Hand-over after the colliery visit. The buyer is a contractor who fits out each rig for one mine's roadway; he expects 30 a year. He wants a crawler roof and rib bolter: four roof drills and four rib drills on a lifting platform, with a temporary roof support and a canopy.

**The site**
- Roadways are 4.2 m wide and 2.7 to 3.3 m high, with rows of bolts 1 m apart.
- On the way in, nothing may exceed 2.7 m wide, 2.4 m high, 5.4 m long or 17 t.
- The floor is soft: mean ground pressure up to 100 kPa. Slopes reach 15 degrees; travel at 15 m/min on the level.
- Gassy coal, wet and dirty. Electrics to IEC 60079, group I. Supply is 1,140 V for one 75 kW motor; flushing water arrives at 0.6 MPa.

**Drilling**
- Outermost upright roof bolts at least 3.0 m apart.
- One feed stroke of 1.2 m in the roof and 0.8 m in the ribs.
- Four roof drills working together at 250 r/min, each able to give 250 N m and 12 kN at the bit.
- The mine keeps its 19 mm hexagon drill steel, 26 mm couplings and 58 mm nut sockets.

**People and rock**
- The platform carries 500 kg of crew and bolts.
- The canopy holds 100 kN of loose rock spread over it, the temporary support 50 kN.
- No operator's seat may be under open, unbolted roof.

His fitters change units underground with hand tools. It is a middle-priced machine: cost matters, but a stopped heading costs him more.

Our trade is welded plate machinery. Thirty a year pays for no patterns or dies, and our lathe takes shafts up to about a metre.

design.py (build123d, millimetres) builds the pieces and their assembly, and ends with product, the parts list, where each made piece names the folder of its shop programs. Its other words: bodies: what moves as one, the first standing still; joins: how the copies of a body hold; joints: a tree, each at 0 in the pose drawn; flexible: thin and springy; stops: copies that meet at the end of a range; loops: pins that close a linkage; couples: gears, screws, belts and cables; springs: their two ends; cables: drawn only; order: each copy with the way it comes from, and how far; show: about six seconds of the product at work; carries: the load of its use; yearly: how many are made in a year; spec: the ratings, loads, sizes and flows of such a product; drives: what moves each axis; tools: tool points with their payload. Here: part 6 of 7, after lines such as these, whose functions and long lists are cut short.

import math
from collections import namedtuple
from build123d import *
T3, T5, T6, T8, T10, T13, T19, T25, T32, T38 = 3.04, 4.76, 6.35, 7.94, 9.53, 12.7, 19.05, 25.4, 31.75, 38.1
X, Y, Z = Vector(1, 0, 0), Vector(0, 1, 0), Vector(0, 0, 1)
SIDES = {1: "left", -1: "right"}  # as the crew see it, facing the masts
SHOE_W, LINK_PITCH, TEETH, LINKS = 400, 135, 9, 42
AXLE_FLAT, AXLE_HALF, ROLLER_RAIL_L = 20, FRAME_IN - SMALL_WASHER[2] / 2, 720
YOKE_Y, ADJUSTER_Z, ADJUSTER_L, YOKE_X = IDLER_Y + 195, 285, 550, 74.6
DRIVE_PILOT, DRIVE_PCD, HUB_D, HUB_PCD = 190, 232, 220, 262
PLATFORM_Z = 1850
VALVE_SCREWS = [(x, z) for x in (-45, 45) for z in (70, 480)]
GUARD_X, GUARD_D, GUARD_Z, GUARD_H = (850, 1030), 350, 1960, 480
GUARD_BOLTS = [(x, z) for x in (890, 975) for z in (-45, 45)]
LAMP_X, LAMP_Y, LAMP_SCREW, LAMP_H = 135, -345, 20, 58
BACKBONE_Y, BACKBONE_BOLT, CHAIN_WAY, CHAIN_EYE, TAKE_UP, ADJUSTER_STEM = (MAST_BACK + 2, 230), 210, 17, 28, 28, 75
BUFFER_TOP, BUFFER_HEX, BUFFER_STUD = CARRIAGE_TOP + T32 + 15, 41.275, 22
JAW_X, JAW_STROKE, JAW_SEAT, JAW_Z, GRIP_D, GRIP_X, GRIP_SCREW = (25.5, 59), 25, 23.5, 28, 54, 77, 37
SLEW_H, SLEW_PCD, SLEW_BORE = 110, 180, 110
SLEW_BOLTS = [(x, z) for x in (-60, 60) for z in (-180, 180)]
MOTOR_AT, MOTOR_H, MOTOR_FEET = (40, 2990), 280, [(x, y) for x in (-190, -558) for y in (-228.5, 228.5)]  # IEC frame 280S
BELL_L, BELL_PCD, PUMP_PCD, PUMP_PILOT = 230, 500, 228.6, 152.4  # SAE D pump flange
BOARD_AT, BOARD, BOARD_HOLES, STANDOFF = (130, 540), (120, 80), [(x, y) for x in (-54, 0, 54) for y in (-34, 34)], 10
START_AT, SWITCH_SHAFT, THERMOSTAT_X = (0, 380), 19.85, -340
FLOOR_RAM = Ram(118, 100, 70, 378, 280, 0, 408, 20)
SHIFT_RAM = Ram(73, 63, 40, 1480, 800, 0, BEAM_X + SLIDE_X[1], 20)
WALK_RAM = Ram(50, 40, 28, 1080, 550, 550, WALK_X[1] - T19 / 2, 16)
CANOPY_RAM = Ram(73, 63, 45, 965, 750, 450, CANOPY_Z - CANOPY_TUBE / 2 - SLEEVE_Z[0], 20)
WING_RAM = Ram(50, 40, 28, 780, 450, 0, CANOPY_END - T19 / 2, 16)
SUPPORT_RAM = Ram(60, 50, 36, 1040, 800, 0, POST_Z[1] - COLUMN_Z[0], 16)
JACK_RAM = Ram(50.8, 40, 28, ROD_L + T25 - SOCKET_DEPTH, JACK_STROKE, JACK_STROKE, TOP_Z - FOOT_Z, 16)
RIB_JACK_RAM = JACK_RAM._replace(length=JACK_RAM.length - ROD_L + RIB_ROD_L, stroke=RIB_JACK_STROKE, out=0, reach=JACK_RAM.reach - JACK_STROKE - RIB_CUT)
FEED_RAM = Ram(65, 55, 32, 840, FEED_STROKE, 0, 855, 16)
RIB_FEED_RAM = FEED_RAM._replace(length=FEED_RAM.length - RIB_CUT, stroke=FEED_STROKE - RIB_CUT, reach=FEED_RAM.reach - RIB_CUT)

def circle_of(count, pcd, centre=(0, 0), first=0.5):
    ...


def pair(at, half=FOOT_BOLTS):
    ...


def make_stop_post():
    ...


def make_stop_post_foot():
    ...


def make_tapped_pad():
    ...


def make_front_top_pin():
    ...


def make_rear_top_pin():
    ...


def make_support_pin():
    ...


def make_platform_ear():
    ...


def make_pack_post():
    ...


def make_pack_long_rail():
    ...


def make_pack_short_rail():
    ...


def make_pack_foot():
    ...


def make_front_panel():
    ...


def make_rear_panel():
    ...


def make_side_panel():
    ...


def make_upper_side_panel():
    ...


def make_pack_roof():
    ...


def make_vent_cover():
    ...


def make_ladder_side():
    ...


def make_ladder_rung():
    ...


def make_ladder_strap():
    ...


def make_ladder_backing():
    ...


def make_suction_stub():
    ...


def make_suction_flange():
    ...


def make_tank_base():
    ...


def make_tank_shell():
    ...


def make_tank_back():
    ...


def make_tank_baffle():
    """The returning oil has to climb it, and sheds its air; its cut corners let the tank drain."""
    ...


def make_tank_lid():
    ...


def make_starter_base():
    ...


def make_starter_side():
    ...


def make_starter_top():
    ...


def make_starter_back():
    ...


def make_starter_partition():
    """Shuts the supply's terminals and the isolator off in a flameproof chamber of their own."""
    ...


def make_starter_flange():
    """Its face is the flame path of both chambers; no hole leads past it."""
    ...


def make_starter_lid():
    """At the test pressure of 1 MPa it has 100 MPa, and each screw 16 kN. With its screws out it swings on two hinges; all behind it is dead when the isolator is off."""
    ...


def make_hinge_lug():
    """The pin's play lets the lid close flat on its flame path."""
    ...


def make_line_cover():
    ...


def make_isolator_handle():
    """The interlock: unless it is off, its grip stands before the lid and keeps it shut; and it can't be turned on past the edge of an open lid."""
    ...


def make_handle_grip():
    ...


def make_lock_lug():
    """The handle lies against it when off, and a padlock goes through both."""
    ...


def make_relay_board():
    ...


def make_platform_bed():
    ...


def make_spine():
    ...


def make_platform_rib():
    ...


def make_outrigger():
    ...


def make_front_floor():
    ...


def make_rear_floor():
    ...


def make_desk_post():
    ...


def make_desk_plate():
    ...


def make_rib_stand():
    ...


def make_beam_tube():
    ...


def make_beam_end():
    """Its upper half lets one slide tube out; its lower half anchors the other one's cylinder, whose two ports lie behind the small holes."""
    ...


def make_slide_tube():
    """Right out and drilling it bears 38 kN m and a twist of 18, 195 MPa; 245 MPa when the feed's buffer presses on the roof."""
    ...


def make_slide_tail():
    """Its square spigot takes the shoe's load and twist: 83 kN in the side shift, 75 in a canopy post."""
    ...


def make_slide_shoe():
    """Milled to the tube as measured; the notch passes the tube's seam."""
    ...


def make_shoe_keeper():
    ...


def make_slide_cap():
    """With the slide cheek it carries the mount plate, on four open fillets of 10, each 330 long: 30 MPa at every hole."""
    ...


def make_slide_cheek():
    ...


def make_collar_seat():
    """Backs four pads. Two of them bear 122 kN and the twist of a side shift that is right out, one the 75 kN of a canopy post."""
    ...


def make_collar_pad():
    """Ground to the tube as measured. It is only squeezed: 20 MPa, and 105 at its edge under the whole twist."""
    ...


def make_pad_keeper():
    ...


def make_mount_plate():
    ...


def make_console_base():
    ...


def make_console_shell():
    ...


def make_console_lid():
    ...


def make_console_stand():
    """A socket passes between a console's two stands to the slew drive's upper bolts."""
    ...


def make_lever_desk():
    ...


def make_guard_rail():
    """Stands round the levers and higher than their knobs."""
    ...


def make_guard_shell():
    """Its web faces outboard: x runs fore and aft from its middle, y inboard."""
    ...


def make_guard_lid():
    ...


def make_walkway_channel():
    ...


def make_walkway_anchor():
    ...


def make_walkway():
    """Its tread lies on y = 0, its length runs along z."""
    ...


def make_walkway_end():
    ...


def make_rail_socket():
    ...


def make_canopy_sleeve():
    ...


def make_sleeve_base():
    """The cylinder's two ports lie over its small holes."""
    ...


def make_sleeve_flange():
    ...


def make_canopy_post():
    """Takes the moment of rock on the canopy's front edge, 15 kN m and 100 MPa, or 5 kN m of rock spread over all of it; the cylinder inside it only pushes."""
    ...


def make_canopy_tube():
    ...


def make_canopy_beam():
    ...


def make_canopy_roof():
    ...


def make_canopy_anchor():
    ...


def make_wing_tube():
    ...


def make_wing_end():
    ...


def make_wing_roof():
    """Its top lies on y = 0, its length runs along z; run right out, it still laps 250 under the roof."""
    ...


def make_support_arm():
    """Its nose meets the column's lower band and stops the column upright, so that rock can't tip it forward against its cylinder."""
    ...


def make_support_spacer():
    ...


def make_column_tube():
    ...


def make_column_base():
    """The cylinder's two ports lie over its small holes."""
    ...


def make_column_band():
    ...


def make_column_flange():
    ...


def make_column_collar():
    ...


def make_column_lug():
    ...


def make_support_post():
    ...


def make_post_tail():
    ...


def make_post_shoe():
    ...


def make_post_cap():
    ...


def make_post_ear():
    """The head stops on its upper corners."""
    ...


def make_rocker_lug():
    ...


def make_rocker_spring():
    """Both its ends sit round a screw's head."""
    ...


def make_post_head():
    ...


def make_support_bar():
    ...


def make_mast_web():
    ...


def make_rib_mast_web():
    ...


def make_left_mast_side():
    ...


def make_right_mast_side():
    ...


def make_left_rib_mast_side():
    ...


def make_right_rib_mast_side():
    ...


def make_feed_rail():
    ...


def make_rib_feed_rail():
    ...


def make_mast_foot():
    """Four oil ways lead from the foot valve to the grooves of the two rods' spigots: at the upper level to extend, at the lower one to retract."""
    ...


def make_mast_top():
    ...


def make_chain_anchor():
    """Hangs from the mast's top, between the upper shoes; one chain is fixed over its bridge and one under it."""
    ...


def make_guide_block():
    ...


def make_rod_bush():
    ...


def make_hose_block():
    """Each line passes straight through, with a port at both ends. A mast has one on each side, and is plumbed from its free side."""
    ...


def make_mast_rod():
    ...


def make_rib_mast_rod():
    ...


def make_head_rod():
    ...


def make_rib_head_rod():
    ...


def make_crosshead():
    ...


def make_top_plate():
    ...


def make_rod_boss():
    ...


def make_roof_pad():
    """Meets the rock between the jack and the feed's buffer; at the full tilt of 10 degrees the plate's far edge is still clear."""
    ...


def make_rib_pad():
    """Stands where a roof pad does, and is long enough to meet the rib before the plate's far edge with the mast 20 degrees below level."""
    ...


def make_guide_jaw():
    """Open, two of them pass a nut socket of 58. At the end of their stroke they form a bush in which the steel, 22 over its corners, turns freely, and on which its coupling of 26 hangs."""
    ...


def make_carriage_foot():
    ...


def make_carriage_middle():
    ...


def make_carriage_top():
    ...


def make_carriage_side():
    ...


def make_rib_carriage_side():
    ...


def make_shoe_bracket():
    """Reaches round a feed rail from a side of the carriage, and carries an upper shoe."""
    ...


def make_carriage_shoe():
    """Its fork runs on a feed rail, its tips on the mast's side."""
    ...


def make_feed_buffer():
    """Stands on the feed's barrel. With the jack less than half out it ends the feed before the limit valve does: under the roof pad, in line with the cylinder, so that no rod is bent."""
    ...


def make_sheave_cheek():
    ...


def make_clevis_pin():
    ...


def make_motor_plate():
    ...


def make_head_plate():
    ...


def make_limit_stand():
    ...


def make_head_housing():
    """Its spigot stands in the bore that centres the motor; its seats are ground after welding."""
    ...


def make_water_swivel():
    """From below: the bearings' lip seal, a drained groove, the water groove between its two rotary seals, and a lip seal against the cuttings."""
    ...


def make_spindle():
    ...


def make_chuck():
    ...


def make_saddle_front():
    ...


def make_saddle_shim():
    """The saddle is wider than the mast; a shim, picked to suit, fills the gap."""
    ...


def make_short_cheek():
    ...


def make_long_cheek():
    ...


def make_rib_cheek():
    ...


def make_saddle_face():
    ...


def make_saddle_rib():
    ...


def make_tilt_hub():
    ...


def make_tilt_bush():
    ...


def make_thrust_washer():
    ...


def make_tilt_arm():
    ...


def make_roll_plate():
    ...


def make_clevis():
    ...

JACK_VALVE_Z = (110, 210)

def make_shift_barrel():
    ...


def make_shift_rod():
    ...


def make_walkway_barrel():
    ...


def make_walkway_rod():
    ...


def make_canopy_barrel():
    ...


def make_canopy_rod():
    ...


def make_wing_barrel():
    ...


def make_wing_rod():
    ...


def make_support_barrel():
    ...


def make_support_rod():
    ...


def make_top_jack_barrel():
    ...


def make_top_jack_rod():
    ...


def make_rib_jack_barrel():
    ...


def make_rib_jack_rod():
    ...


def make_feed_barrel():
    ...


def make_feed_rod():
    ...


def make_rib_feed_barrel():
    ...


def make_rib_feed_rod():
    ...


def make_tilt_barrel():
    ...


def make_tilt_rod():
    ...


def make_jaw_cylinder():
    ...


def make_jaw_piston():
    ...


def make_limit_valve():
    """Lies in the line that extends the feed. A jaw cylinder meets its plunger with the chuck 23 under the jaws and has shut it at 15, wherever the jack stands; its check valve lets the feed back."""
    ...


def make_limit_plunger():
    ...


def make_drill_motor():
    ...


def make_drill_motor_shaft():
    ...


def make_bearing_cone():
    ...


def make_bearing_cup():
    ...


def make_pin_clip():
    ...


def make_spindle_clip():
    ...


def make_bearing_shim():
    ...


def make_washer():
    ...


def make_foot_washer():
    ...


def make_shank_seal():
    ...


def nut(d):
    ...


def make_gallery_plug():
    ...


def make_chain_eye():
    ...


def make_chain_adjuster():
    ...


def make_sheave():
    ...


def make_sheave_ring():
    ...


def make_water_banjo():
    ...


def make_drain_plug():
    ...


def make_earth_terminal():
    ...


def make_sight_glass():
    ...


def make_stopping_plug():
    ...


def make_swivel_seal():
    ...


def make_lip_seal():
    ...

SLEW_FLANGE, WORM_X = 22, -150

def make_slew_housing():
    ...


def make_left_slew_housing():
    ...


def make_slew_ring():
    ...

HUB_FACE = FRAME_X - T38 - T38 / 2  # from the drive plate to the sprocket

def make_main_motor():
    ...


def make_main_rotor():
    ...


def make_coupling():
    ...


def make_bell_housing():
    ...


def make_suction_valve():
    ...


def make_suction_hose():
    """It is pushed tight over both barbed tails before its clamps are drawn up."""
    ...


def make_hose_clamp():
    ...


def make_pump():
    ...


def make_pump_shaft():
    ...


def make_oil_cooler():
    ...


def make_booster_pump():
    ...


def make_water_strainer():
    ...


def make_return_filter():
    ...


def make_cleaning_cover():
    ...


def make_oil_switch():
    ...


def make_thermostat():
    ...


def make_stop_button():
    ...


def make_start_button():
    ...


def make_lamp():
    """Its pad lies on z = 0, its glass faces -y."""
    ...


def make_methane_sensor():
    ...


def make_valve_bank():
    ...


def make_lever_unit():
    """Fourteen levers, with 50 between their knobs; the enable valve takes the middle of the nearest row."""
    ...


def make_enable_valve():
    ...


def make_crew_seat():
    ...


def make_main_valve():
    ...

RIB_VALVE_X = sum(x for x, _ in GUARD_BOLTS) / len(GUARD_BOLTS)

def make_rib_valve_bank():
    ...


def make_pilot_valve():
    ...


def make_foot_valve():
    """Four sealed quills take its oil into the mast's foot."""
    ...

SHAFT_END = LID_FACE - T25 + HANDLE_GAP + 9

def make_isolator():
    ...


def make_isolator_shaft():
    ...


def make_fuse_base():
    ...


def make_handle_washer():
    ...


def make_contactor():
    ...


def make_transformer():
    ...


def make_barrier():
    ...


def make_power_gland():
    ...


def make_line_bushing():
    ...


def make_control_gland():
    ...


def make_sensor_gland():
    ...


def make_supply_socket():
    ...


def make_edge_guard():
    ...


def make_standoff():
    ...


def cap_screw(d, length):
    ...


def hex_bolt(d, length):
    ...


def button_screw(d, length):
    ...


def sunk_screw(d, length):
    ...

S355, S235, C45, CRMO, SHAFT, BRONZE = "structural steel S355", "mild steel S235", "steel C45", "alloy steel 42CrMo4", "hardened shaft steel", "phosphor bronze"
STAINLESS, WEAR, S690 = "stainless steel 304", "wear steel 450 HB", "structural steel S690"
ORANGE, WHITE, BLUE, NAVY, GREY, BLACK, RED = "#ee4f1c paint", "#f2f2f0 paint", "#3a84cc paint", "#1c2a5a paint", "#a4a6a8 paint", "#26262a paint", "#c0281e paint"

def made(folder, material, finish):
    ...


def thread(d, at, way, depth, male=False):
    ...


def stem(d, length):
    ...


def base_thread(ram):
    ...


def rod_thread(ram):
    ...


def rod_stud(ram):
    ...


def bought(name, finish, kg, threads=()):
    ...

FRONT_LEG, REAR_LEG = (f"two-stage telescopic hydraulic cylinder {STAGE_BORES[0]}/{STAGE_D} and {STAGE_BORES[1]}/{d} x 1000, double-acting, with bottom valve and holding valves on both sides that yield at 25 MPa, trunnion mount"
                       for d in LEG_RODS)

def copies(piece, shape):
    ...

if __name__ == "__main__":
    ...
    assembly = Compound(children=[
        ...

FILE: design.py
        *copies("Lamp", make_lamp()),  # Lamp
        *copies("Stop post foot", make_stop_post_foot()),  # Stop post foot
        *copies("Stop post", make_stop_post()),  # Stop post
        *copies("Tapped pad", make_tapped_pad()),  # Tapped pad
        *copies("Stop button", make_stop_button()),  # Stop button
        *copies("Booster pump", make_booster_pump()),  # Booster pump
        *copies("Water strainer", make_water_strainer()),  # Water strainer
        *copies("Main valve", make_main_valve()),  # Main valve
        *copies("Main motor", make_main_motor()),  # Main motor
        *copies("Main rotor", make_main_rotor()),  # Main rotor
        *copies("Coupling", make_coupling()),  # Coupling
        *copies("Bell housing", make_bell_housing()),  # Bell housing
        *copies("Pump", make_pump()),  # Pump
        *copies("Pump shaft", make_pump_shaft()),  # Pump shaft
        *copies("Thermostat", make_thermostat()),  # Thermostat
        *copies("Tank base", make_tank_base()),  # Tank base
        *copies("Tank shell", make_tank_shell()),  # Tank shell
        *copies("Tank back", make_tank_back()),  # Tank back
        *copies("Tank baffle", make_tank_baffle()),  # Tank baffle
        *copies("Tank lid", make_tank_lid()),  # Tank lid
        *copies("Suction stub", make_suction_stub()),  # Suction stub
        *copies("Suction flange", make_suction_flange()),  # Suction flange
        *copies("Suction valve", make_suction_valve()),  # Suction valve
        *copies("Suction hose", make_suction_hose()),  # Suction hose
        *copies("Hose clamp", make_hose_clamp()),  # Hose clamp
        *copies("Drain plug", make_drain_plug()),  # Drain plug

        *copies("Return filter", make_return_filter()),  # Return filter
        *copies("Cleaning cover", make_cleaning_cover()),  # Cleaning cover
        *copies("Oil switch", make_oil_switch()),  # Oil switch
        *copies("Oil cooler", make_oil_cooler()),  # Oil cooler
        *copies("Starter base", make_starter_base()),  # Starter base
        *copies("Starter back", make_starter_back()),  # Starter back
        *copies("Starter side", make_starter_side()),  # Starter side
        *copies("Starter top", make_starter_top()),  # Starter top
        *copies("Starter partition", make_starter_partition()),  # Starter partition
        *copies("Starter flange", make_starter_flange()),  # Starter flange
        *copies("Isolator", make_isolator()),  # Isolator
        *copies("Isolator shaft", make_isolator_shaft()),  # Isolator shaft
        *copies("Fuse base", make_fuse_base()),  # Fuse base
        *copies("Line bushing", make_line_bushing()),  # Line bushing
        *copies("Contactor", make_contactor()),  # Contactor
        *copies("Transformer", make_transformer()),  # Transformer
        *copies("Barrier", make_barrier()),  # Barrier
        *copies("Standoff", make_standoff()),  # Standoff
        *copies("Relay board", make_relay_board()),  # Relay board
        *copies("Earth terminal", make_earth_terminal()),  # Earth terminal
        *copies("Control gland", make_control_gland()),  # Control gland
        *copies("Power gland", make_power_gland()),  # Power gland
        *copies("Sensor gland", make_sensor_gland()),  # Sensor gland
        *copies("Stopping plug", make_stopping_plug()),  # Stopping plug
        *copies("Starter lid", make_starter_lid()),  # Starter lid
        *copies("Hinge lug", make_hinge_lug()),  # Hinge lug
        *copies("Line cover", make_line_cover()),  # Line cover
        *copies("Lock lug", make_lock_lug()),  # Lock lug
        *copies("Sight glass", make_sight_glass()),  # Sight glass
        *copies("Isolator handle", make_isolator_handle()),  # Isolator handle
        *copies("Handle grip", make_handle_grip()),  # Handle grip
        *copies("Handle washer", make_handle_washer()),  # Handle washer
        *copies("Start button", make_start_button()),  # Start button
        *copies("Supply socket", make_supply_socket()),  # Supply socket
        *copies("Pack short rail", make_pack_short_rail()),  # Pack short rail
        *copies("Pack post", make_pack_post()),  # Pack post
        *copies("Pack long rail", make_pack_long_rail()),  # Pack long rail
        *copies("Pack foot", make_pack_foot()),  # Pack foot
        *copies("Front panel", make_front_panel()),  # Front panel
        *copies("Edge guard", make_edge_guard()),  # Edge guard
        *copies("Rear panel", make_rear_panel()),  # Rear panel
        *copies("Side panel", make_side_panel()),  # Side panel
        *copies("Ladder backing", make_ladder_backing()),  # Ladder backing
        *copies("Upper side panel", make_upper_side_panel()),  # Upper side panel
        *copies("Pack roof", make_pack_roof()),  # Pack roof
        *copies("Vent cover", make_vent_cover()),  # Vent cover
        *copies("Ladder side", make_ladder_side()),  # Ladder side
        *copies("Ladder rung", make_ladder_rung()),  # Ladder rung
        *copies("Ladder strap", make_ladder_strap()),  # Ladder strap
        *copies("Platform bed", make_platform_bed()),  # Platform bed
        *copies("Spine", make_spine()),  # Spine
        *copies("Platform rib", make_platform_rib()),  # Platform rib
        *copies("Walkway anchor", make_walkway_anchor()),  # Walkway anchor
        *copies("Walkway channel", make_walkway_channel()),  # Walkway channel
        *copies("Beam tube", make_beam_tube()),  # Beam tube
        *copies("Beam end", make_beam_end()),  # Beam end
        *copies("Collar seat", make_collar_seat()),  # Collar seat
        *copies("Mount plate", make_mount_plate()),  # Mount plate
        *copies("Outrigger", make_outrigger()),  # Outrigger
        *copies("Rib stand", make_rib_stand()),  # Rib stand
        *copies("Platform ear", make_platform_ear()),  # Platform ear
        *copies("Support arm", make_support_arm()),  # Support arm
        *copies("Support spacer", make_support_spacer()),  # Support spacer
        *copies("Clevis", make_clevis()),  # Clevis
        *copies("Front floor", make_front_floor()),  # Front floor
        *copies("Rear floor", make_rear_floor()),  # Rear floor
        *copies("Canopy sleeve", make_canopy_sleeve()),  # Canopy sleeve
        *copies("Sleeve base", make_sleeve_base()),  # Sleeve base
        *copies("Sleeve flange", make_sleeve_flange()),  # Sleeve flange
        *copies("Desk post", make_desk_post()),  # Desk post
        *copies("Desk plate", make_desk_plate()),  # Desk plate
        *copies("Front top pin", make_front_top_pin()),  # Front top pin
        *copies("Rear top pin", make_rear_top_pin()),  # Rear top pin
        *copies("Walkway barrel", make_walkway_barrel()),  # Walkway barrel
        *copies("Walkway rod", make_walkway_rod()),  # Walkway rod
        *copies("Walkway", make_walkway()),  # Walkway
        *copies("Walkway end", make_walkway_end()),  # Walkway end
        *copies("Rail socket", make_rail_socket()),  # Rail socket
        *copies("Shift barrel", make_shift_barrel()),  # Shift barrel
        *copies("Shift rod", make_shift_rod()),  # Shift rod
        *copies("Slide tube", make_slide_tube()),  # Slide tube
        *copies("Slide tail", make_slide_tail()),  # Slide tail
        *copies("Slide cap", make_slide_cap()),  # Slide cap
        *copies("Slide cheek", make_slide_cheek()),  # Slide cheek
        *copies("Slide shoe", make_slide_shoe()),  # Slide shoe
        *copies("Shoe keeper", make_shoe_keeper()),  # Shoe keeper
        *copies("Collar pad", make_collar_pad()),  # Collar pad
        *copies("Pad keeper", make_pad_keeper()),  # Pad keeper
        *copies("Guard shell", make_guard_shell()),  # Guard shell
        *copies("Guard lid", make_guard_lid()),  # Guard lid
        *copies("Rib valve bank", make_rib_valve_bank()),  # Rib valve bank
        *copies("Pilot valve", make_pilot_valve()),  # Pilot valve
        *copies("Console base", make_console_base()),  # Console base
        *copies("Console shell", make_console_shell()),  # Console shell
        *copies("Console lid", make_console_lid()),  # Console lid
        *copies("Valve bank", make_valve_bank()),  # Valve bank
        *copies("Console stand", make_console_stand()),  # Console stand
        *copies("Lever desk", make_lever_desk()),  # Lever desk
        *copies("Guard rail", make_guard_rail()),  # Guard rail
        *copies("Lever unit", make_lever_unit()),  # Lever unit
        *copies("Enable valve", make_enable_valve()),  # Enable valve
        *copies("Crew seat", make_crew_seat()),  # Crew seat
        *copies("Mast web", make_mast_web()),  # Mast web
        *copies("Left mast side", make_left_mast_side()),  # Left mast side
        *copies("Right mast side", make_right_mast_side()),  # Right mast side
        *copies("Mast foot", make_mast_foot()),  # Mast foot
        *copies("Gallery plug", make_gallery_plug()),  # Gallery plug
        *copies("Mast top", make_mast_top()),  # Mast top
        *copies("Chain anchor", make_chain_anchor()),  # Chain anchor
        *copies("Guide block", make_guide_block()),  # Guide block
        *copies("Rod bush", make_rod_bush()),  # Rod bush
        *copies("Carriage foot", make_carriage_foot()),  # Carriage foot
        *copies("Sheave cheek", make_sheave_cheek()),  # Sheave cheek
        *copies("Carriage middle", make_carriage_middle()),  # Carriage middle
        *copies("Carriage side", make_carriage_side()),  # Carriage side
        *copies("Shoe bracket", make_shoe_bracket()),  # Shoe bracket
        *copies("Carriage shoe", make_carriage_shoe()),  # Carriage shoe
        *copies("Sheave", make_sheave()),  # Sheave
        *copies("Sheave ring", make_sheave_ring()),  # Sheave ring
        *copies("Clevis pin", make_clevis_pin()),  # Clevis pin
        *copies("Pin clip", make_pin_clip()),  # Pin clip
        *copies("Head rod", make_head_rod()),  # Head rod
        *copies("Motor plate", make_motor_plate()),  # Motor plate
        *copies("Head housing", make_head_housing()),  # Head housing
        *copies("Head plate", make_head_plate()),  # Head plate
        *copies("Limit stand", make_limit_stand()),  # Limit stand
        *copies("Limit valve", make_limit_valve()),  # Limit valve
        *copies("Limit plunger", make_limit_plunger()),  # Limit plunger
        *copies("Chain eye", make_chain_eye()),  # Chain eye
        *copies("Chain adjuster", make_chain_adjuster()),  # Chain adjuster
        *copies("Bearing cup", make_bearing_cup()),  # Bearing cup
        *copies("Bearing cone", make_bearing_cone()),  # Bearing cone
        *copies("Water swivel", make_water_swivel()),  # Water swivel
        *copies("Swivel seal", make_swivel_seal()),  # Swivel seal
        *copies("Lip seal", make_lip_seal()),  # Lip seal
        *copies("Water banjo", make_water_banjo()),  # Water banjo
        *copies("Spindle", make_spindle()),  # Spindle
        *copies("Shank seal", make_shank_seal()),  # Shank seal
        *copies("Bearing shim", make_bearing_shim()),  # Bearing shim
        *copies("Spindle clip", make_spindle_clip()),  # Spindle clip
        *copies("Drill motor", make_drill_motor()),  # Drill motor
        *copies("Drill motor shaft", make_drill_motor_shaft()),  # Drill motor shaft
        *copies("Chuck", make_chuck()),  # Chuck
        *copies("Carriage top", make_carriage_top()),  # Carriage top
        *copies("Feed barrel", make_feed_barrel()),  # Feed barrel
        *copies("Feed rod", make_feed_rod()),  # Feed rod
        *copies("Feed buffer", make_feed_buffer()),  # Feed buffer
        *copies("Feed rail", make_feed_rail()),  # Feed rail
        *copies("Mast rod", make_mast_rod()),  # Mast rod
        *copies("Crosshead", make_crosshead()),  # Crosshead
        *copies("Top jack barrel", make_top_jack_barrel()),  # Top jack barrel
        *copies("Top jack rod", make_top_jack_rod()),  # Top jack rod
        *copies("Top plate", make_top_plate()),  # Top plate
        *copies("Roof pad", make_roof_pad()),  # Roof pad
        *copies("Rib pad", make_rib_pad()),  # Rib pad
        *copies("Rod boss", make_rod_boss()),  # Rod boss
        *copies("Jaw cylinder", make_jaw_cylinder()),  # Jaw cylinder
        *copies("Jaw piston", make_jaw_piston()),  # Jaw piston
        *copies("Guide jaw", make_guide_jaw()),  # Guide jaw
        *copies("Hose block", make_hose_block()),  # Hose block
        *copies("Saddle front", make_saddle_front()),  # Saddle front
        *copies("Short cheek", make_short_cheek()),  # Short cheek
        *copies("Saddle shim", make_saddle_shim()),  # Saddle shim
        *copies("Long cheek", make_long_cheek()),  # Long cheek
        *copies("Saddle face", make_saddle_face()),  # Saddle face
        *copies("Saddle rib", make_saddle_rib()),  # Saddle rib
        *copies("Washer", make_washer()),  # Washer
        *copies("Foot washer", make_foot_washer()),  # Foot washer
        *copies("Foot valve", make_foot_valve()),  # Foot valve
        *copies("Roll plate", make_roll_plate()),  # Roll plate
        *copies("Tilt arm", make_tilt_arm()),  # Tilt arm
        *copies("Tilt bush", make_tilt_bush()),  # Tilt bush
        *copies("Thrust washer", make_thrust_washer()),  # Thrust washer
        *copies("Slew housing", make_slew_housing()),  # Slew housing
        *copies("Left slew housing", make_left_slew_housing()),  # Left slew housing
        *copies("Slew ring", make_slew_ring()),  # Slew ring
        *copies("Tilt hub", make_tilt_hub()),  # Tilt hub
        *copies("Tilt barrel", make_tilt_barrel()),  # Tilt barrel
        *copies("Tilt rod", make_tilt_rod()),  # Tilt rod
        *copies("Column tube", make_column_tube()),  # Column tube
        *copies("Column band", make_column_band()),  # Column band
        *copies("Column base", make_column_base()),  # Column base
        *copies("Column flange", make_column_flange()),  # Column flange
        *copies("Column lug", make_column_lug()),  # Column lug
        *copies("Support barrel", make_support_barrel()),  # Support barrel
        *copies("Support rod", make_support_rod()),  # Support rod
        *copies("Support post", make_support_post()),  # Support post
        *copies("Post tail", make_post_tail()),  # Post tail
        *copies("Post cap", make_post_cap()),  # Post cap
        *copies("Post ear", make_post_ear()),  # Post ear
        *copies("Rocker lug", make_rocker_lug()),  # Rocker lug
        *copies("Rocker spring", make_rocker_spring()),  # Rocker spring
        *copies("Post head", make_post_head()),  # Post head
        *copies("Support bar", make_support_bar()),  # Support bar
        *copies("Column collar", make_column_collar()),  # Column collar
        *copies("Post shoe", make_post_shoe()),  # Post shoe
        *copies("Support pin", make_support_pin()),  # Support pin
        *copies("Rib mast web", make_rib_mast_web()),  # Rib mast web
        *copies("Left rib mast side", make_left_rib_mast_side()),  # Left rib mast side
        *copies("Right rib mast side", make_right_rib_mast_side()),  # Right rib mast side
        *copies("Rib carriage side", make_rib_carriage_side()),  # Rib carriage side
        *copies("Rib head rod", make_rib_head_rod()),  # Rib head rod
        *copies("Rib feed barrel", make_rib_feed_barrel()),  # Rib feed barrel
        *copies("Rib feed rod", make_rib_feed_rod()),  # Rib feed rod
        *copies("Rib feed rail", make_rib_feed_rail()),  # Rib feed rail
        *copies("Rib mast rod", make_rib_mast_rod()),  # Rib mast rod
        *copies("Rib jack barrel", make_rib_jack_barrel()),  # Rib jack barrel
        *copies("Rib jack rod", make_rib_jack_rod()),  # Rib jack rod
        *copies("Rib cheek", make_rib_cheek()),  # Rib cheek
        *copies("Canopy barrel", make_canopy_barrel()),  # Canopy barrel
        *copies("Canopy rod", make_canopy_rod()),  # Canopy rod
        *copies("Canopy roof", make_canopy_roof()),  # Canopy roof
        *copies("Canopy tube", make_canopy_tube()),  # Canopy tube
        *copies("Canopy anchor", make_canopy_anchor()),  # Canopy anchor
        *copies("Canopy beam", make_canopy_beam()),  # Canopy beam
        *copies("Canopy post", make_canopy_post()),  # Canopy post
        *copies("Wing barrel", make_wing_barrel()),  # Wing barrel
        *copies("Wing rod", make_wing_rod()),  # Wing rod
        *copies("Wing end", make_wing_end()),  # Wing end
        *copies("Wing tube", make_wing_tube()),  # Wing tube
        *copies("Wing roof", make_wing_roof()),  # Wing roof
        *copies("Methane sensor", make_methane_sensor()),  # Methane sensor
        *copies("Button screw M4x8", button_screw(4, 8)),  # Button screw M4x8
        *copies("Button screw M8x16", button_screw(8, 16)),  # Button screw M8x16
        *copies("Button screw M8x20", button_screw(8, 20)),  # Button screw M8x20
        *copies("Cap screw M4x8", cap_screw(4, 8)),  # Cap screw M4x8
        *copies("Cap screw M8x20", cap_screw(8, 20)),  # Cap screw M8x20
        *copies("Cap screw M8x25", cap_screw(8, 25)),  # Cap screw M8x25
        *copies("Cap screw M8x30", cap_screw(8, 30)),  # Cap screw M8x30
        *copies("Cap screw M8x45", cap_screw(8, 45)),  # Cap screw M8x45
        *copies("Cap screw M8x80", cap_screw(8, 80)),  # Cap screw M8x80
        *copies("Cap screw M10x30", cap_screw(10, 30)),  # Cap screw M10x30
        *copies("Cap screw M10x35", cap_screw(10, 35)),  # Cap screw M10x35
        *copies("Cap screw M12x35", cap_screw(12, 35)),  # Cap screw M12x35
        *copies("Cap screw M12x40", cap_screw(12, 40)),  # Cap screw M12x40
        *copies("Cap screw M12x45", cap_screw(12, 45)),  # Cap screw M12x45
        *copies("Cap screw M12x80", cap_screw(12, 80)),  # Cap screw M12x80
        *copies("Cap screw M16x20", cap_screw(16, 20)),  # Cap screw M16x20
        *copies("Cap screw M16x35", cap_screw(16, 35)),  # Cap screw M16x35
        *copies("Cap screw M16x45", cap_screw(16, 45)),  # Cap screw M16x45
        *copies("Cap screw M16x55", cap_screw(16, 55)),  # Cap screw M16x55
        *copies("Cap screw M20x50", cap_screw(20, 50)),  # Cap screw M20x50
        *copies("Cap screw M20x55", cap_screw(20, 55)),  # Cap screw M20x55
        *copies("Cap screw M20x65", cap_screw(20, 65)),  # Cap screw M20x65
        *copies("Hex bolt M8x30", hex_bolt(8, 30)),  # Hex bolt M8x30
        *copies("Hex bolt M8x35", hex_bolt(8, 35)),  # Hex bolt M8x35
        *copies("Hex bolt M10x20", hex_bolt(10, 20)),  # Hex bolt M10x20
        *copies("Hex bolt M10x25", hex_bolt(10, 25)),  # Hex bolt M10x25
        *copies("Hex bolt M10x35", hex_bolt(10, 35)),  # Hex bolt M10x35
        *copies("Hex bolt M12x25", hex_bolt(12, 25)),  # Hex bolt M12x25
        *copies("Hex bolt M12x30", hex_bolt(12, 30)),  # Hex bolt M12x30
        *copies("Hex bolt M12x40", hex_bolt(12, 40)),  # Hex bolt M12x40
        *copies("Hex bolt M12x45", hex_bolt(12, 45)),  # Hex bolt M12x45
        *copies("Hex bolt M16x30", hex_bolt(16, 30)),  # Hex bolt M16x30
        *copies("Hex bolt M16x35", hex_bolt(16, 35)),  # Hex bolt M16x35
        *copies("Hex bolt M16x40", hex_bolt(16, 40)),  # Hex bolt M16x40
        *copies("Hex bolt M16x45", hex_bolt(16, 45)),  # Hex bolt M16x45
        *copies("Hex bolt M16x60", hex_bolt(16, 60)),  # Hex bolt M16x60
        *copies("Hex bolt M20x50", hex_bolt(20, 50)),  # Hex bolt M20x50
        *copies("Hex bolt M20x55", hex_bolt(20, 55)),  # Hex bolt M20x55
        *copies("Hex bolt M20x60", hex_bolt(20, 60)),  # Hex bolt M20x60
        *copies("Nut M12", nut(12)),  # Nut M12
        *copies("Nut M16", nut(16)),  # Nut M16
        *copies("Sunk screw M12x35", sunk_screw(12, 35)),  # Sunk screw M12x35
        *copies("Sunk screw M12x40", sunk_screw(12, 40)),  # Sunk screw M12x40
    ])

product = {
    "name": "Crawler roof and rib bolter",
    "yearly": 30,
    # Hexagon bolts are class 10.9, socket screws 12.9; all of them, the guide jaws and the jack feet are set in threadlocker.
    "pieces": {
        "Belly plate": made("Belly plate", S355, WHITE),
        "Leg socket": made("Leg socket", S355, WHITE),
        "Bulkhead": made("Bulkhead", S355, WHITE),
        "Hull side": made("Hull side", S355, WHITE),
        "Nose plate": made("Nose plate", S355, WHITE),
        "Tail side": made("Tail side", S355, WHITE),
        "Front deck": made("Front deck", S355, WHITE),
        "Middle deck": made("Middle deck", S355, WHITE),
        "Step plate": made("Step plate", S355, WHITE),
        "Tail plate": made("Tail plate", S355, WHITE),
        "Skirt": made("Skirt", S355, WHITE),
        "Rear deck": made("Rear deck", S355, WHITE),
        "Track inner side": made("Track inner side", S355, WHITE),
        "Roller rail": made("Roller rail", S355, WHITE),
        "Track wall": made("Track wall", S355, WHITE),
        "Left track side": made("Left track side", S355, WHITE),
        "Track roof": made("Track roof", S355, WHITE),
        "Drive plate": made("Drive plate", S355, WHITE),
        "Track pad": made("Track pad", S355, WHITE),
        "Yoke back": made("Yoke back", S355, WHITE),
        "Yoke arm": made("Yoke arm", S355, WHITE),
        "Track adjuster": bought("track adjuster: recoil spring preloaded to 105 kN with 40 of travel, and grease cylinder with 70", BLACK, 44, [thread(20, (0, 0, 0), Z, 40), thread(20, (0, 0, ADJUSTER_L), -Z, 40)]),
        "Idler": bought("track idler 340 for 135 pitch, sealed and oil-filled, on a sleeve for a 50.8 pin", BLACK, 50),
        "Idler sleeve": bought("track idler 340 for 135 pitch, sealed and oil-filled, on a sleeve for a 50.8 pin", BLACK, 3.5),
        "Link bush": made("Link bush", BRONZE, "bronze"),
        "Idler pin": made("Idler pin", SHAFT, "chrome"),
        "Idler cap": made("Idler cap", S355, WHITE),
        "Roller axle": bought("track roller 120, sealed and oil-filled, for 135 pitch", BLACK, 5.5, [thread(12, (0, 0, s * AXLE_HALF), -s * Z, 30) for s in SIDES]),
        "Roller shell": bought("track roller 120, sealed and oil-filled, for 135 pitch", BLACK, 12),
        "Roller shim": {"bought": "ISO7089 M12", "finish": "zinc steel"},
        "Track cover": made("Track cover", S355, WHITE),
        "Travel motor": bought("travel drive: hydraulic axial piston motor 63 mL/rev, planetary gearbox 53:1, spring-applied brake", GREY, 70, [thread(16, (x, y, 0), Z, 24) for x, y in circle_of(8, DRIVE_PCD)]),
        "Travel hub": bought("travel drive: hydraulic axial piston motor 63 mL/rev, planetary gearbox 53:1, spring-applied brake", GREY, 48, [thread(16, (x, y, HUB_FACE), -Z, 24) for x, y in circle_of(TEETH, HUB_PCD)]),
        "Sprocket": made("Sprocket", WEAR, BLACK),
        "Track chain": bought("steel track chain, 42 links of 135 pitch, with 400 mm triple-grouser shoes", "#26262a paint", 430),
        "Floor jack barrel": bought("hydraulic cylinder 100/70 x 280, side flange, 25 MPa", BLUE, 24, [thread(8, (-68, 0, z), X, 14) for z in JACK_VALVE_Z]),
        "Floor jack rod": bought("hydraulic cylinder 100/70 x 280, side flange, 25 MPa", "chrome", 6, rod_thread(FLOOR_RAM)),
        "Jack foot": bought("jack foot 340 across on a spherical seat, tilts 10 degrees each way, 200 kN, with M20 stud", BLACK, 18, [thread(20, (0, 0, 0), Z, 35, male=True)]),
        "Jack valve": bought("twin holding valve that yields at 25 MPa", "zinc steel", 1.7),
        "Hose grip": bought("bulkhead grip M32 x 1.5 for 18 mm hose", "nickel", 0.2, stem(32, 18)),
        "Right track side": made("Right track side", S355, WHITE),
        "Leg barrel": bought(FRONT_LEG, BLUE, 35),
        "Leg stage": bought(FRONT_LEG, "chrome", 16),
        "Leg rod": bought(FRONT_LEG, "chrome", 25, [thread(20, (0, 0, PLATFORM_Z), -Z, 40)]),
        "Rear leg barrel": bought(REAR_LEG, BLUE, 35),
        "Rear leg stage": bought(REAR_LEG, "chrome", 17),
        "Rear leg rod": bought(REAR_LEG, "chrome", 16, [thread(20, (0, 0, PLATFORM_Z), -Z, 40)]),
        "Trunnion block": made("Trunnion block", S355, BLACK),
        "Pedestal foot": made("Pedestal foot", S355, ORANGE),
        "Pedestal side": made("Pedestal side", S355, ORANGE),
        "Pedestal front": made("Pedestal front", S355, ORANGE),
        "Grease nipple": bought("flush grease nipple DIN 3405 M8", "zinc steel", 0.004, stem(8, 8)),
        "Rear foot": made("Rear foot", S355, ORANGE),
        "Deck ear": made("Deck ear", S355, ORANGE),
        "Rear lower web": made("Rear lower web", S355, ORANGE),
        "Rear lower bar": made("Rear lower bar", S355, ORANGE),
        "Rear upper web": made("Rear upper web", S355, ORANGE),
        "Rear upper bar": made("Rear upper bar", S355, ORANGE),
        "Rear base pin": made("Rear base pin", SHAFT, "chrome"),
        "Pin cap": made("Pin cap", S355, ORANGE),
        "Knee pin": made("Knee pin", C45, "blackened steel"),
        "Link brace": made("Link brace", S355, ORANGE),
        "Front lower bar": made("Front lower bar", S355, ORANGE),
        "Front link web": made("Front link web", S355, ORANGE),
        "Front upper bar": made("Front upper bar", S355, ORANGE),
        "Front link pin": made("Front link pin", SHAFT, "chrome"),
        "Deck wing": made("Deck wing", S355, ORANGE),
        "Lamp": bought("flameproof LED lamp 24 V 18 W", "#e6e8ea paint", 2, [thread(8, (x, y, 0), Z, 16) for x, y in pair((0, 0), LAMP_SCREW)]),
        "Stop post foot": made("Stop post foot", S355, ORANGE),
        "Stop post": made("Stop post", S355, ORANGE),
        "Tapped pad": made("Tapped pad", S355, ORANGE),
        "Stop button": bought("flameproof emergency stop button 24 V", "#c0281e plastic", 0.2, stem(16, 16)),
        "Booster pump": bought("water booster pump 1.2 MPa with hydraulic motor", NAVY, 18),
        "Water strainer": bought("water strainer DN25", "#c9ccd0 paint", 9),
        "Main valve": bought("pilot-operated valve block for travel, jacks and lift, with relief valve, four-way flow divider and water manifold", BLACK, 76),
        "Main motor": bought("flameproof electric motor 75 kW 1140 V 47 A 1480 r/min, frame 280S B35", NAVY, 560, [thread(16, (0, y, z), -X, 24) for y, z in circle_of(8, BELL_PCD, (0, MOTOR_H))] + [thread(16, (THERMOSTAT_X, 0, MOTOR_H + 430), -Z, 20)]),
        "Main rotor": bought("flameproof electric motor 75 kW 1140 V 47 A 1480 r/min, frame 280S B35", "steel", 190),
        "Coupling": bought("jaw coupling 75 / 44.45, keyed", "steel", 19),
        "Bell housing": bought("bell housing IEC 280 to SAE D", GREY, 42, [thread(20, (x, y, BELL_L), -Z, 30) for x, y in circle_of(4, PUMP_PCD)]),
        "Pump": bought("axial piston pump 145 mL/rev, load sensing, 21 MPa, with 75 kW power limiter and suction elbow", BLACK, 62),
        "Pump shaft": bought("axial piston pump 145 mL/rev, load sensing, 21 MPa, with 75 kW power limiter and suction elbow", "steel", 16),
        "Thermostat": bought("screw-in thermostat for intrinsically safe circuits, opens at 110 C", "grey plastic", 0.06, stem(16, 16)),
        "Tank base": made("Tank base", S235, ORANGE),
        "Tank shell": made("Tank shell", S235, ORANGE),
        "Tank back": made("Tank back", S235, ORANGE),
        "Tank baffle": made("Tank baffle", S235, "steel"),
        "Tank lid": made("Tank lid", S235, ORANGE),
        "Suction stub": made("Suction stub", S235, ORANGE),
        "Suction flange": made("Suction flange", S235, ORANGE),
        "Suction valve": bought("butterfly suction valve, SAE 3 inch flange with O-ring, latched lever and barbed 76 mm hose tail", BLACK, 4.5),
        "Suction hose": {**bought("suction hose SAE 100R4, 76 mm bore", "black rubber", 0.7), "material": "rubber NBR"},
        "Hose clamp": bought("heavy T-bolt hose clip 86-91 x 25", "zinc steel", 0.16),
        "Drain plug": bought("drain plug M16 with bonded seal", "zinc steel", 0.05, stem(16, 16)),
        "Return filter": bought("tank-top return filter 250 L/min with breather", BLACK, 7),
        "Cleaning cover": bought("tank cleaning cover 250 with gasket", GREY, 3.6),
        "Oil switch": bought("oil level and temperature switch for intrinsically safe circuits", "stainless steel", 0.6, stem(16, 16)),
        "Oil cooler": bought("shell-and-tube oil cooler, water-cooled, 40 kW, on its stand", BLACK, 38),
        "Starter base": made("Starter base", S235, GREY),
        "Starter back": made("Starter back", S235, GREY),
        "Starter side": made("Starter side", S235, GREY),
        "Starter top": made("Starter top", S235, GREY),
        "Starter partition": made("Starter partition", S235, GREY),
        "Starter flange": made("Starter flange", S235, GREY),
        "Isolator": bought("load-break isolating switch 1140 V 125 A with detent and shrouded terminals", "grey plastic", 3),
        "Isolator shaft": bought("load-break isolating switch 1140 V 125 A with detent and shrouded terminals", "steel", 0.6, [thread(8, (0, SHAFT_END, 0), -Y, 18)]),
        "Fuse base": bought("three-pole fuse base 1140 V with 80 A fuses", "grey plastic", 2),
        "Line bushing": bought("flameproof line bushing M32 x 1.5, three cores of 16 mm2, 1140 V", "nickel", 0.3, stem(32, 18)),
        "Contactor": bought("vacuum contactor 1140 V 125 A, 24 V coil, with overload and earth-leakage relay", "black plastic", 6),
        "Transformer": bought("control transformer 1140 V with fused 24 V DC supply, 250 W", "grey plastic", 9),
        "Barrier": bought("intrinsically safe barrier unit [Ex ia] I, 24 V: 12 V sensor supply and three switch amplifiers with relay contacts, 10 A", "#2f6fc0 plastic", 0.9),
        "Standoff": bought("hexagon standoff M4 x 10, male-female", "brass", 0.004, [thread(4, (0, 0, 0), -Z, 7, male=True), thread(4, (0, 0, STANDOFF), -Z, 8)]),
        "Relay board": made("Relay board", "FR4", "green plastic"),
        "Earth terminal": bought("earth terminal M8", "brass", 0.03, stem(8, 12)),
        "Control gland": bought("flameproof cable gland M32 x 1.5 for 12 mm cable", "nickel", 0.2, stem(32, 18)),
        "Power gland": bought("flameproof cable gland M32 x 1.5 for 24 mm cable", "nickel", 0.2, stem(32, 18)),
        "Sensor gland": bought("flameproof cable gland M32 x 1.5 for 8 mm cable", "nickel", 0.2, stem(32, 18)),
        "Stopping plug": bought("flameproof stopping plug M32 x 1.5", "nickel", 0.15, stem(32, 18)),
        "Starter lid": made("Starter lid", S235, GREY),
        "Hinge lug": made("Hinge lug", S235, GREY),
        "Line cover": made("Line cover", S235, GREY),
        "Lock lug": made("Lock lug", S235, GREY),
        "Sight glass": bought("flameproof sight glass M32 x 1.5", "clear", 0.15, stem(32, 18)),
        "Isolator handle": made("Isolator handle", S355, RED),
        "Handle grip": made("Handle grip", S235, RED),
        "Handle washer": {"bought": "ISO7093 M8", "finish": "zinc steel"},
        "Start button": bought("flameproof push button 24 V", "#2c8a3c plastic", 0.1, stem(16, 31)),
        "Supply socket": bought("flameproof inlet socket 1140 V 125 A for the trailing cable", GREY, 7),
        "Pack short rail": made("Pack short rail", S235, ORANGE),
        "Pack post": made("Pack post", S235, ORANGE),
        "Pack long rail": made("Pack long rail", S235, ORANGE),
        "Pack foot": made("Pack foot", S235, ORANGE),
        "Front panel": made("Front panel", S235, ORANGE),
        "Edge guard": {**bought("edge grommet 170 x 205 for 5 mm sheet", "black rubber", 0.07), "material": "rubber NBR"},
        "Rear panel": made("Rear panel", S235, ORANGE),
        "Side panel": made("Side panel", S235, ORANGE),
        "Ladder backing": made("Ladder backing", S235, ORANGE),
        "Upper side panel": made("Upper side panel", S235, ORANGE),
        "Pack roof": made("Pack roof", S235, ORANGE),
        "Vent cover": made("Vent cover", S235, BLACK),
        "Ladder side": made("Ladder side", S235, ORANGE),
        "Ladder rung": made("Ladder rung", S235, ORANGE),
        "Ladder strap": made("Ladder strap", S235, ORANGE),
        "Platform bed": made("Platform bed", S355, ORANGE),
        "Spine": made("Spine", S690, ORANGE),
        "Platform rib": made("Platform rib", S355, ORANGE),
        "Walkway anchor": made("Walkway anchor", S355, ORANGE),
        "Walkway channel": made("Walkway channel", S355, BLACK),
        "Beam tube": made("Beam tube", S355, ORANGE),
        "Beam end": made("Beam end", S355, ORANGE),
        "Collar seat": made("Collar seat", S355, ORANGE),
        "Mount plate": made("Mount plate", S355, ORANGE),
        "Outrigger": made("Outrigger", S355, ORANGE),
        "Rib stand": made("Rib stand", S355, ORANGE),
        "Platform ear": made("Platform ear", S355, ORANGE),
        "Support arm": made("Support arm", S355, ORANGE),
        "Support spacer": made("Support spacer", S355, ORANGE),
        "Clevis": made("Clevis", S355, ORANGE),
        "Front floor": made("Front floor", S355, ORANGE),
        "Rear floor": made("Rear floor", S355, ORANGE),
        "Canopy sleeve": made("Canopy sleeve", S355, ORANGE),
        "Sleeve base": made("Sleeve base", S355, ORANGE),
        "Sleeve flange": made("Sleeve flange", S355, ORANGE),
        "Desk post": made("Desk post", S355, ORANGE),
        "Desk plate": made("Desk plate", S355, ORANGE),
        "Front top pin": made("Front top pin", SHAFT, "chrome"),
        "Rear top pin": made("Rear top pin", SHAFT, "chrome"),
        "Walkway barrel": bought("hydraulic cylinder 40/28 x 550, 21 MPa", BLUE, 6, base_thread(WALK_RAM)),
        "Walkway rod": bought("hydraulic cylinder 40/28 x 550, 21 MPa", "chrome", 3.4, rod_thread(WALK_RAM)),
        "Walkway": made("Walkway", S235, BLACK),
        "Walkway end": made("Walkway end", S355, BLACK),
        "Rail socket": made("Rail socket", S235, ORANGE),
        "Shift barrel": bought("hydraulic cylinder 63/40 x 800, double-acting, both sides ported in its base, with holding valves, 21 MPa", BLUE, 16, base_thread(SHIFT_RAM)),
        "Shift rod": bought("hydraulic cylinder 63/40 x 800, double-acting, both sides ported in its base, with holding valves, 21 MPa", "chrome", 10, rod_thread(SHIFT_RAM)),
        "Slide tube": made("Slide tube", S355, GREY),
        "Slide tail": made("Slide tail", S355, GREY),
        "Slide cap": made("Slide cap", S355, GREY),
        "Slide cheek": made("Slide cheek", S355, GREY),
        "Slide shoe": made("Slide shoe", BRONZE, "bronze"),
        "Shoe keeper": made("Shoe keeper", S355, GREY),
        "Collar pad": made("Collar pad", BRONZE, "bronze"),
        "Pad keeper": made("Pad keeper", S355, ORANGE),
        "Guard shell": made("Guard shell", S235, ORANGE),
        "Guard lid": made("Guard lid", S235, ORANGE),
        "Rib valve bank": bought("pilot-operated valve bank, 12 functions, 160 L/min, with port relief and water valves", GREY, 70, [thread(12, (x - RIB_VALVE_X, GUARD_D - T3, z), -Y, 24) for x, z in GUARD_BOLTS]),
        "Pilot valve": bought("hydraulic pilot valve bank, 6 spring-centred twin-axis levers", BLACK, 14),
        "Console base": made("Console base", S235, ORANGE),
        "Console shell": made("Console shell", S235, ORANGE),
        "Console lid": made("Console lid", S235, ORANGE),
        "Valve bank": bought("pilot-operated valve bank, closed centre, 160 L/min, with port relief and water valves", BLACK, 58, [thread(8, (x, T3, z), Y, 20) for x, z in VALVE_SCREWS]),
        "Console stand": made("Console stand", S355, ORANGE),
        "Lever desk": made("Lever desk", S355, ORANGE),
        "Guard rail": made("Guard rail", S235, ORANGE),
        "Lever unit": bought("hydraulic pilot control unit, 14 twin-axis levers, spring-centred, 3.5 MPa", BLACK, 22),
        "Enable valve": bought("hold-to-run palm valve, 3/2, spring return, for the pilot supply", "#e8b818 paint", 0.9, stem(16, 12)),
        "Crew seat": bought("low-back operator seat on a pedestal, flame-retardant", BLACK, 11),
        "Mast web": made("Mast web", S355, WHITE),
        "Left mast side": made("Left mast side", S355, WHITE),
        "Right mast side": made("Right mast side", S355, WHITE),
        "Mast foot": made("Mast foot", S355, WHITE),
        "Gallery plug": bought("sealing plug M8 with hexagon socket, 25 MPa", "zinc steel", 0.003, stem(8, 8)),
        "Mast top": made("Mast top", S355, WHITE),
        "Chain anchor": made("Chain anchor", S355, WHITE),
        "Guide block": made("Guide block", S355, WHITE),
        "Rod bush": made("Rod bush", BRONZE, "bronze"),
        "Carriage foot": made("Carriage foot", S355, GREY),
        "Sheave cheek": made("Sheave cheek", S355, GREY),
        "Carriage middle": made("Carriage middle", S355, GREY),
        "Carriage side": made("Carriage side", S355, GREY),
        "Shoe bracket": made("Shoe bracket", S355, GREY),
        "Carriage shoe": made("Carriage shoe", BRONZE, "bronze"),
        "Sheave": bought("leaf chain roller 20 x 64 x 37.6 for LH0866, on full-complement rollers, sealed and greased for life, 60 kN", "steel", 0.65),
        "Sheave ring": bought("leaf chain roller 20 x 64 x 37.6 for LH0866, on full-complement rollers, sealed and greased for life, 60 kN", "steel", 0.25),
        "Clevis pin": made("Clevis pin", CRMO, "blackened steel"),
        "Pin clip": {**bought("circlip DIN 471 20 x 1.2", "blackened steel", 0.002), "material": "spring steel"},
        "Head rod": made("Head rod", SHAFT, "chrome"),
        "Motor plate": made("Motor plate", S355, ORANGE),
        "Head housing": made("Head housing", S355, ORANGE),

        "Head plate": made("Head plate", S355, ORANGE),
        "Limit stand": made("Limit stand", S355, ORANGE),
        "Limit valve": bought("plunger-operated hydraulic limit valve, normally open, spring return, with reverse check valve, 30 L/min, 25 MPa", "zinc steel", 0.5),
        "Limit plunger": bought("plunger-operated hydraulic limit valve, normally open, spring return, with reverse check valve, 30 L/min, 25 MPa", "chrome", 0.05),
        "Chain eye": bought("anchor bolt M12 x 25 for leaf chain LH0866", "blackened steel", 0.08, stem(12, 25)),
        "Chain adjuster": bought("anchor bolt M12 x 75 for leaf chain LH0866", "blackened steel", 0.12, stem(12, ADJUSTER_STEM)),
        "Bearing cup": bought("tapered roller bearing 32009, 45 x 75 x 20", "steel", 0.14),
        "Bearing cone": bought("tapered roller bearing 32009, 45 x 75 x 20", "steel", 0.2),
        "Water swivel": made("Water swivel", STAINLESS, "stainless steel"),
        "Swivel seal": {**bought("rotary U-seal 55 x 65 x 6 with PTFE lip, for water to 2.5 MPa and 2 m/s", "black rubber", 0.006), "material": "rubber NBR"},
        "Lip seal": {**bought("rotary shaft seal DIN 3760 A 55 x 68 x 8", "black rubber", 0.015), "material": "rubber NBR"},
        "Water banjo": bought("banjo fitting DIN 7643 M14 x 1.5 with sealing rings", "stainless steel", 0.05, stem(14, 10)),
        "Spindle": made("Spindle", CRMO, "chrome"),
        "Shank seal": bought("bonded seal 9 x 32 x 2, steel with rubber lips on both faces", "stainless steel", 0.01),
        "Bearing shim": bought("shim ring DIN 988 45 x 55 x 1", "steel", 0.006),
        "Spindle clip": {**bought("circlip DIN 471 45 x 1.75", "blackened steel", 0.008), "material": "spring steel", "flexible": True},
        "Drill motor": bought("orbital hydraulic motor 160 mL/rev, SAE A, 64 L/min, 350 N m", BLUE, 6.5),
        "Drill motor shaft": bought("orbital hydraulic motor 160 mL/rev, SAE A, 64 L/min, 350 N m", "steel", 2),
        "Chuck": made("Chuck", CRMO, "blackened steel"),
        "Carriage top": made("Carriage top", S355, GREY),
        "Feed barrel": bought("hydraulic cylinder 55/32 x 700, head flange, ported through the rod, 21 MPa", BLUE, 8, stem(16, BUFFER_STUD)),
        "Feed rod": bought("hydraulic cylinder 55/32 x 700, head flange, ported through the rod, 21 MPa", "chrome", 5, rod_stud(FEED_RAM)),
        "Feed buffer": made("Feed buffer", C45, "blackened steel"),
        "Feed rail": made("Feed rail", C45, "blackened steel"),
        "Mast rod": made("Mast rod", SHAFT, "chrome"),
        "Crosshead": made("Crosshead", S355, GREY),
        "Top jack barrel": bought("hydraulic cylinder 40/28 x 800, ported through the rod, 21 MPa", BLUE, 8, base_thread(JACK_RAM)),
        "Top jack rod": bought("hydraulic cylinder 40/28 x 800, ported through the rod, 21 MPa", "chrome", 5, rod_stud(JACK_RAM)),
        "Top plate": made("Top plate", S355, ORANGE),
        "Roof pad": made("Roof pad", S355, ORANGE),
        "Rib pad": made("Rib pad", S355, ORANGE),
        "Rod boss": made("Rod boss", S355, ORANGE),
        "Jaw cylinder": bought("compact hydraulic cylinder 40 x 25, non-rotating rod", ORANGE, 1.1),
        "Jaw piston": bought("compact hydraulic cylinder 40 x 25, non-rotating rod", "chrome", 0.25, [thread(10, (JAW_X[1], 0, -JAW_Z), -X, 12, male=True)]),
        "Guide jaw": made("Guide jaw", C45, "blackened steel"),
        "Hose block": made("Hose block", S355, WHITE),
        "Saddle front": made("Saddle front", S355, ORANGE),
        "Short cheek": made("Short cheek", S355, ORANGE),
        "Saddle shim": made("Saddle shim", STAINLESS, "stainless steel"),
        "Long cheek": made("Long cheek", S355, ORANGE),
        "Saddle face": made("Saddle face", S355, ORANGE),
        "Saddle rib": made("Saddle rib", S355, ORANGE),
        "Washer": {"bought": "ISO7089 M16", "finish": "zinc steel"},
        "Foot washer": bought("heavy washer DIN 7349 17 x 40 x 6", "zinc steel", 0.05),
        "Foot valve": bought("load-holding valve block for two cylinders, four lines, with port relief valves", "zinc steel", 2.2),
        "Roll plate": made("Roll plate", S355, ORANGE),
        "Tilt arm": made("Tilt arm", S355, ORANGE),
        "Tilt bush": made("Tilt bush", BRONZE, "bronze"),
        "Thrust washer": made("Thrust washer", BRONZE, "bronze"),
        "Slew housing": bought("worm slew drive 9 inch, 61:1, self-locking, 6.5 kN m, with orbital hydraulic motor and two adjustable cam limit valves", BLACK, 36, [thread(16, (x, 0, z), -Y, SLEW_FLANGE) for x, z in SLEW_BOLTS]),
        "Left slew housing": bought("worm slew drive 9 inch, 61:1, self-locking, 6.5 kN m, with orbital hydraulic motor and two adjustable cam limit valves", GREY, 36, [thread(16, (x, 0, z), -Y, SLEW_FLANGE) for x, z in SLEW_BOLTS]),
        "Slew ring": bought("worm slew drive 9 inch, 61:1, self-locking, 6.5 kN m, with orbital hydraulic motor and two adjustable cam limit valves", BLACK, 19, [thread(16, (x, -SLEW_H, z), Y, 30) for x, z in circle_of(8, SLEW_PCD)]),
        "Tilt hub": made("Tilt hub", C45, "blackened steel"),
        "Tilt barrel": bought("hydraulic cylinder 50/28 x 80 with eyes and holding valve, 21 MPa", BLUE, 3),
        "Tilt rod": bought("hydraulic cylinder 50/28 x 80 with eyes and holding valve, 21 MPa", "chrome", 1.2),
        "Column tube": made("Column tube", S355, ORANGE),
        "Column band": made("Column band", S355, ORANGE),
        "Column base": made("Column base", S355, ORANGE),
        "Column flange": made("Column flange", S355, ORANGE),
        "Column lug": made("Column lug", S355, ORANGE),
        "Support barrel": bought("hydraulic cylinder 50/36 x 800, ported in its base, with a holding valve that yields at 26 MPa", BLUE, 9, base_thread(SUPPORT_RAM)),
        "Support rod": bought("hydraulic cylinder 50/36 x 800, ported in its base, with a holding valve that yields at 26 MPa", "chrome", 8, rod_thread(SUPPORT_RAM)),
        "Support post": made("Support post", S355, ORANGE),
        "Post tail": made("Post tail", S355, ORANGE),
        "Post cap": made("Post cap", S355, ORANGE),
        "Post ear": made("Post ear", S355, ORANGE),
        "Rocker lug": made("Rocker lug", S355, ORANGE),
        "Rocker spring": made("Rocker spring", "spring steel", "blackened steel"),
        "Post head": made("Post head", S355, ORANGE),
        "Support bar": made("Support bar", WEAR, ORANGE),
        "Column collar": made("Column collar", BRONZE, "bronze"),
        "Post shoe": made("Post shoe", BRONZE, "bronze"),
        "Support pin": made("Support pin", SHAFT, "chrome"),
        "Rib mast web": made("Rib mast web", S355, WHITE),
        "Left rib mast side": made("Left rib mast side", S355, WHITE),
        "Right rib mast side": made("Right rib mast side", S355, WHITE),
        "Rib carriage side": made("Rib carriage side", S355, GREY),
        "Rib head rod": made("Rib head rod", SHAFT, "chrome"),
        "Rib feed barrel": bought("hydraulic cylinder 55/32 x 480, head flange, ported through the rod, 21 MPa", BLUE, 6.5, stem(16, BUFFER_STUD)),
        "Rib feed rod": bought("hydraulic cylinder 55/32 x 480, head flange, ported through the rod, 21 MPa", "chrome", 3.5, rod_stud(RIB_FEED_RAM)),
        "Rib feed rail": made("Rib feed rail", C45, "blackened steel"),
        "Rib mast rod": made("Rib mast rod", SHAFT, "chrome"),
        "Rib jack barrel": bought("hydraulic cylinder 40/28 x 730, ported through the rod, 21 MPa", BLUE, 6.5, base_thread(RIB_JACK_RAM)),
        "Rib jack rod": bought("hydraulic cylinder 40/28 x 730, ported through the rod, 21 MPa", "chrome", 4, rod_stud(RIB_JACK_RAM)),
        "Rib cheek": made("Rib cheek", S355, ORANGE),
        "Canopy barrel": bought("hydraulic cylinder 63/45 x 750, ported in its base, with a holding valve that yields at 19 MPa", BLUE, 14, base_thread(CANOPY_RAM)),
        "Canopy rod": bought("hydraulic cylinder 63/45 x 750, ported in its base, with a holding valve that yields at 19 MPa", "chrome", 12, rod_thread(CANOPY_RAM)),
        "Canopy roof": made("Canopy roof", S355, ORANGE),
        "Canopy tube": made("Canopy tube", S355, ORANGE),
        "Canopy anchor": made("Canopy anchor", S355, ORANGE),
        "Canopy beam": made("Canopy beam", S355, ORANGE),
        "Canopy post": made("Canopy post", S355, GREY),
        "Wing barrel": bought("hydraulic cylinder 40/28 x 450, 21 MPa", BLUE, 5, base_thread(WING_RAM)),
        "Wing rod": bought("hydraulic cylinder 40/28 x 450, 21 MPa", "chrome", 3, rod_thread(WING_RAM)),
        "Wing end": made("Wing end", S355, ORANGE),
        "Wing tube": made("Wing tube", S355, ORANGE),
        "Wing roof": made("Wing roof", S355, ORANGE),
        "Methane sensor": bought("intrinsically safe methane sensor 12 V, four-wire, with a contact that opens at 1 % or without power", "stainless steel", 0.9, [thread(8, (x, y, 0), Z, 16) for x, y in pair((0, 0), LAMP_SCREW)]),
        "Button screw M4x8": {"bought": "ISO7380 M4x8", "finish": "zinc steel"},
        "Button screw M8x16": {"bought": "ISO7380 M8x16", "finish": "zinc steel"},
        "Button screw M8x20": {"bought": "ISO7380 M8x20", "finish": "zinc steel"},
        "Cap screw M4x8": {"bought": "ISO4762 M4x8", "finish": "zinc steel"},
        "Cap screw M8x20": {"bought": "ISO4762 M8x20", "finish": "zinc steel"},
        "Cap screw M8x25": {"bought": "ISO4762 M8x25", "finish": "zinc steel"},
        "Cap screw M8x30": {"bought": "ISO4762 M8x30", "finish": "zinc steel"},
        "Cap screw M8x45": {"bought": "ISO4762 M8x45", "finish": "zinc steel"},
        "Cap screw M8x80": {"bought": "ISO4762 M8x80", "finish": "zinc steel"},
        "Cap screw M10x30": {"bought": "ISO4762 M10x30", "finish": "zinc steel"},
        "Cap screw M10x35": {"bought": "ISO4762 M10x35", "finish": "zinc steel"},
        "Cap screw M12x35": {"bought": "ISO4762 M12x35", "finish": "zinc steel"},
        "Cap screw M12x40": {"bought": "ISO4762 M12x40", "finish": "zinc steel"},
        "Cap screw M12x45": {"bought": "ISO4762 M12x45", "finish": "zinc steel"},
        "Cap screw M12x80": {"bought": "ISO4762 M12x80", "finish": "zinc steel"},
        "Cap screw M16x20": {"bought": "ISO4762 M16x20", "finish": "zinc steel"},
        "Cap screw M16x35": {"bought": "ISO4762 M16x35", "finish": "zinc steel"},
        "Cap screw M16x45": {"bought": "ISO4762 M16x45", "finish": "zinc steel"},
        "Cap screw M16x55": {"bought": "ISO4762 M16x55", "finish": "zinc steel"},
        "Cap screw M20x50": {"bought": "ISO4762 M20x50", "finish": "zinc steel"},
        "Cap screw M20x55": {"bought": "ISO4762 M20x55", "finish": "zinc steel"},
        "Cap screw M20x65": {"bought": "ISO4762 M20x65", "finish": "zinc steel"},
        "Hex bolt M8x30": {"bought": "ISO4017 M8x30", "finish": "zinc steel"},
        "Hex bolt M8x35": {"bought": "ISO4017 M8x35", "finish": "zinc steel"},
        "Hex bolt M10x20": {"bought": "ISO4017 M10x20", "finish": "zinc steel"},
        "Hex bolt M10x25": {"bought": "ISO4017 M10x25", "finish": "zinc steel"},
        "Hex bolt M10x35": {"bought": "ISO4017 M10x35", "finish": "zinc steel"},
        "Hex bolt M12x25": {"bought": "ISO4017 M12x25", "finish": "zinc steel"},
        "Hex bolt M12x30": {"bought": "ISO4017 M12x30", "finish": "zinc steel"},
        "Hex bolt M12x40": {"bought": "ISO4017 M12x40", "finish": "zinc steel"},
        "Hex bolt M12x45": {"bought": "ISO4017 M12x45", "finish": "zinc steel"},
        "Hex bolt M16x30": {"bought": "ISO4017 M16x30", "finish": "zinc steel"},
        "Hex bolt M16x35": {"bought": "ISO4017 M16x35", "finish": "zinc steel"},
        "Hex bolt M16x40": {"bought": "ISO4017 M16x40", "finish": "zinc steel"},
        "Hex bolt M16x45": {"bought": "ISO4017 M16x45", "finish": "zinc steel"},
        "Hex bolt M16x60": {"bought": "ISO4017 M16x60", "finish": "zinc steel"},
        "Hex bolt M20x50": {"bought": "ISO4017 M20x50", "finish": "zinc steel"},
        "Hex bolt M20x55": {"bought": "ISO4017 M20x55", "finish": "zinc steel"},
        "Hex bolt M20x60": {"bought": "ISO4017 M20x60", "finish": "zinc steel"},
        "Nut M12": {"bought": "ISO4032 M12", "finish": "zinc steel"},
        "Nut M16": {"bought": "ISO4032 M16", "finish": "zinc steel"},
        "Sunk screw M12x35": {"bought": "ISO10642 M12x35", "finish": "zinc steel"},
        "Sunk screw M12x40": {"bought": "ISO10642 M12x40", "finish": "zinc steel"},
    },
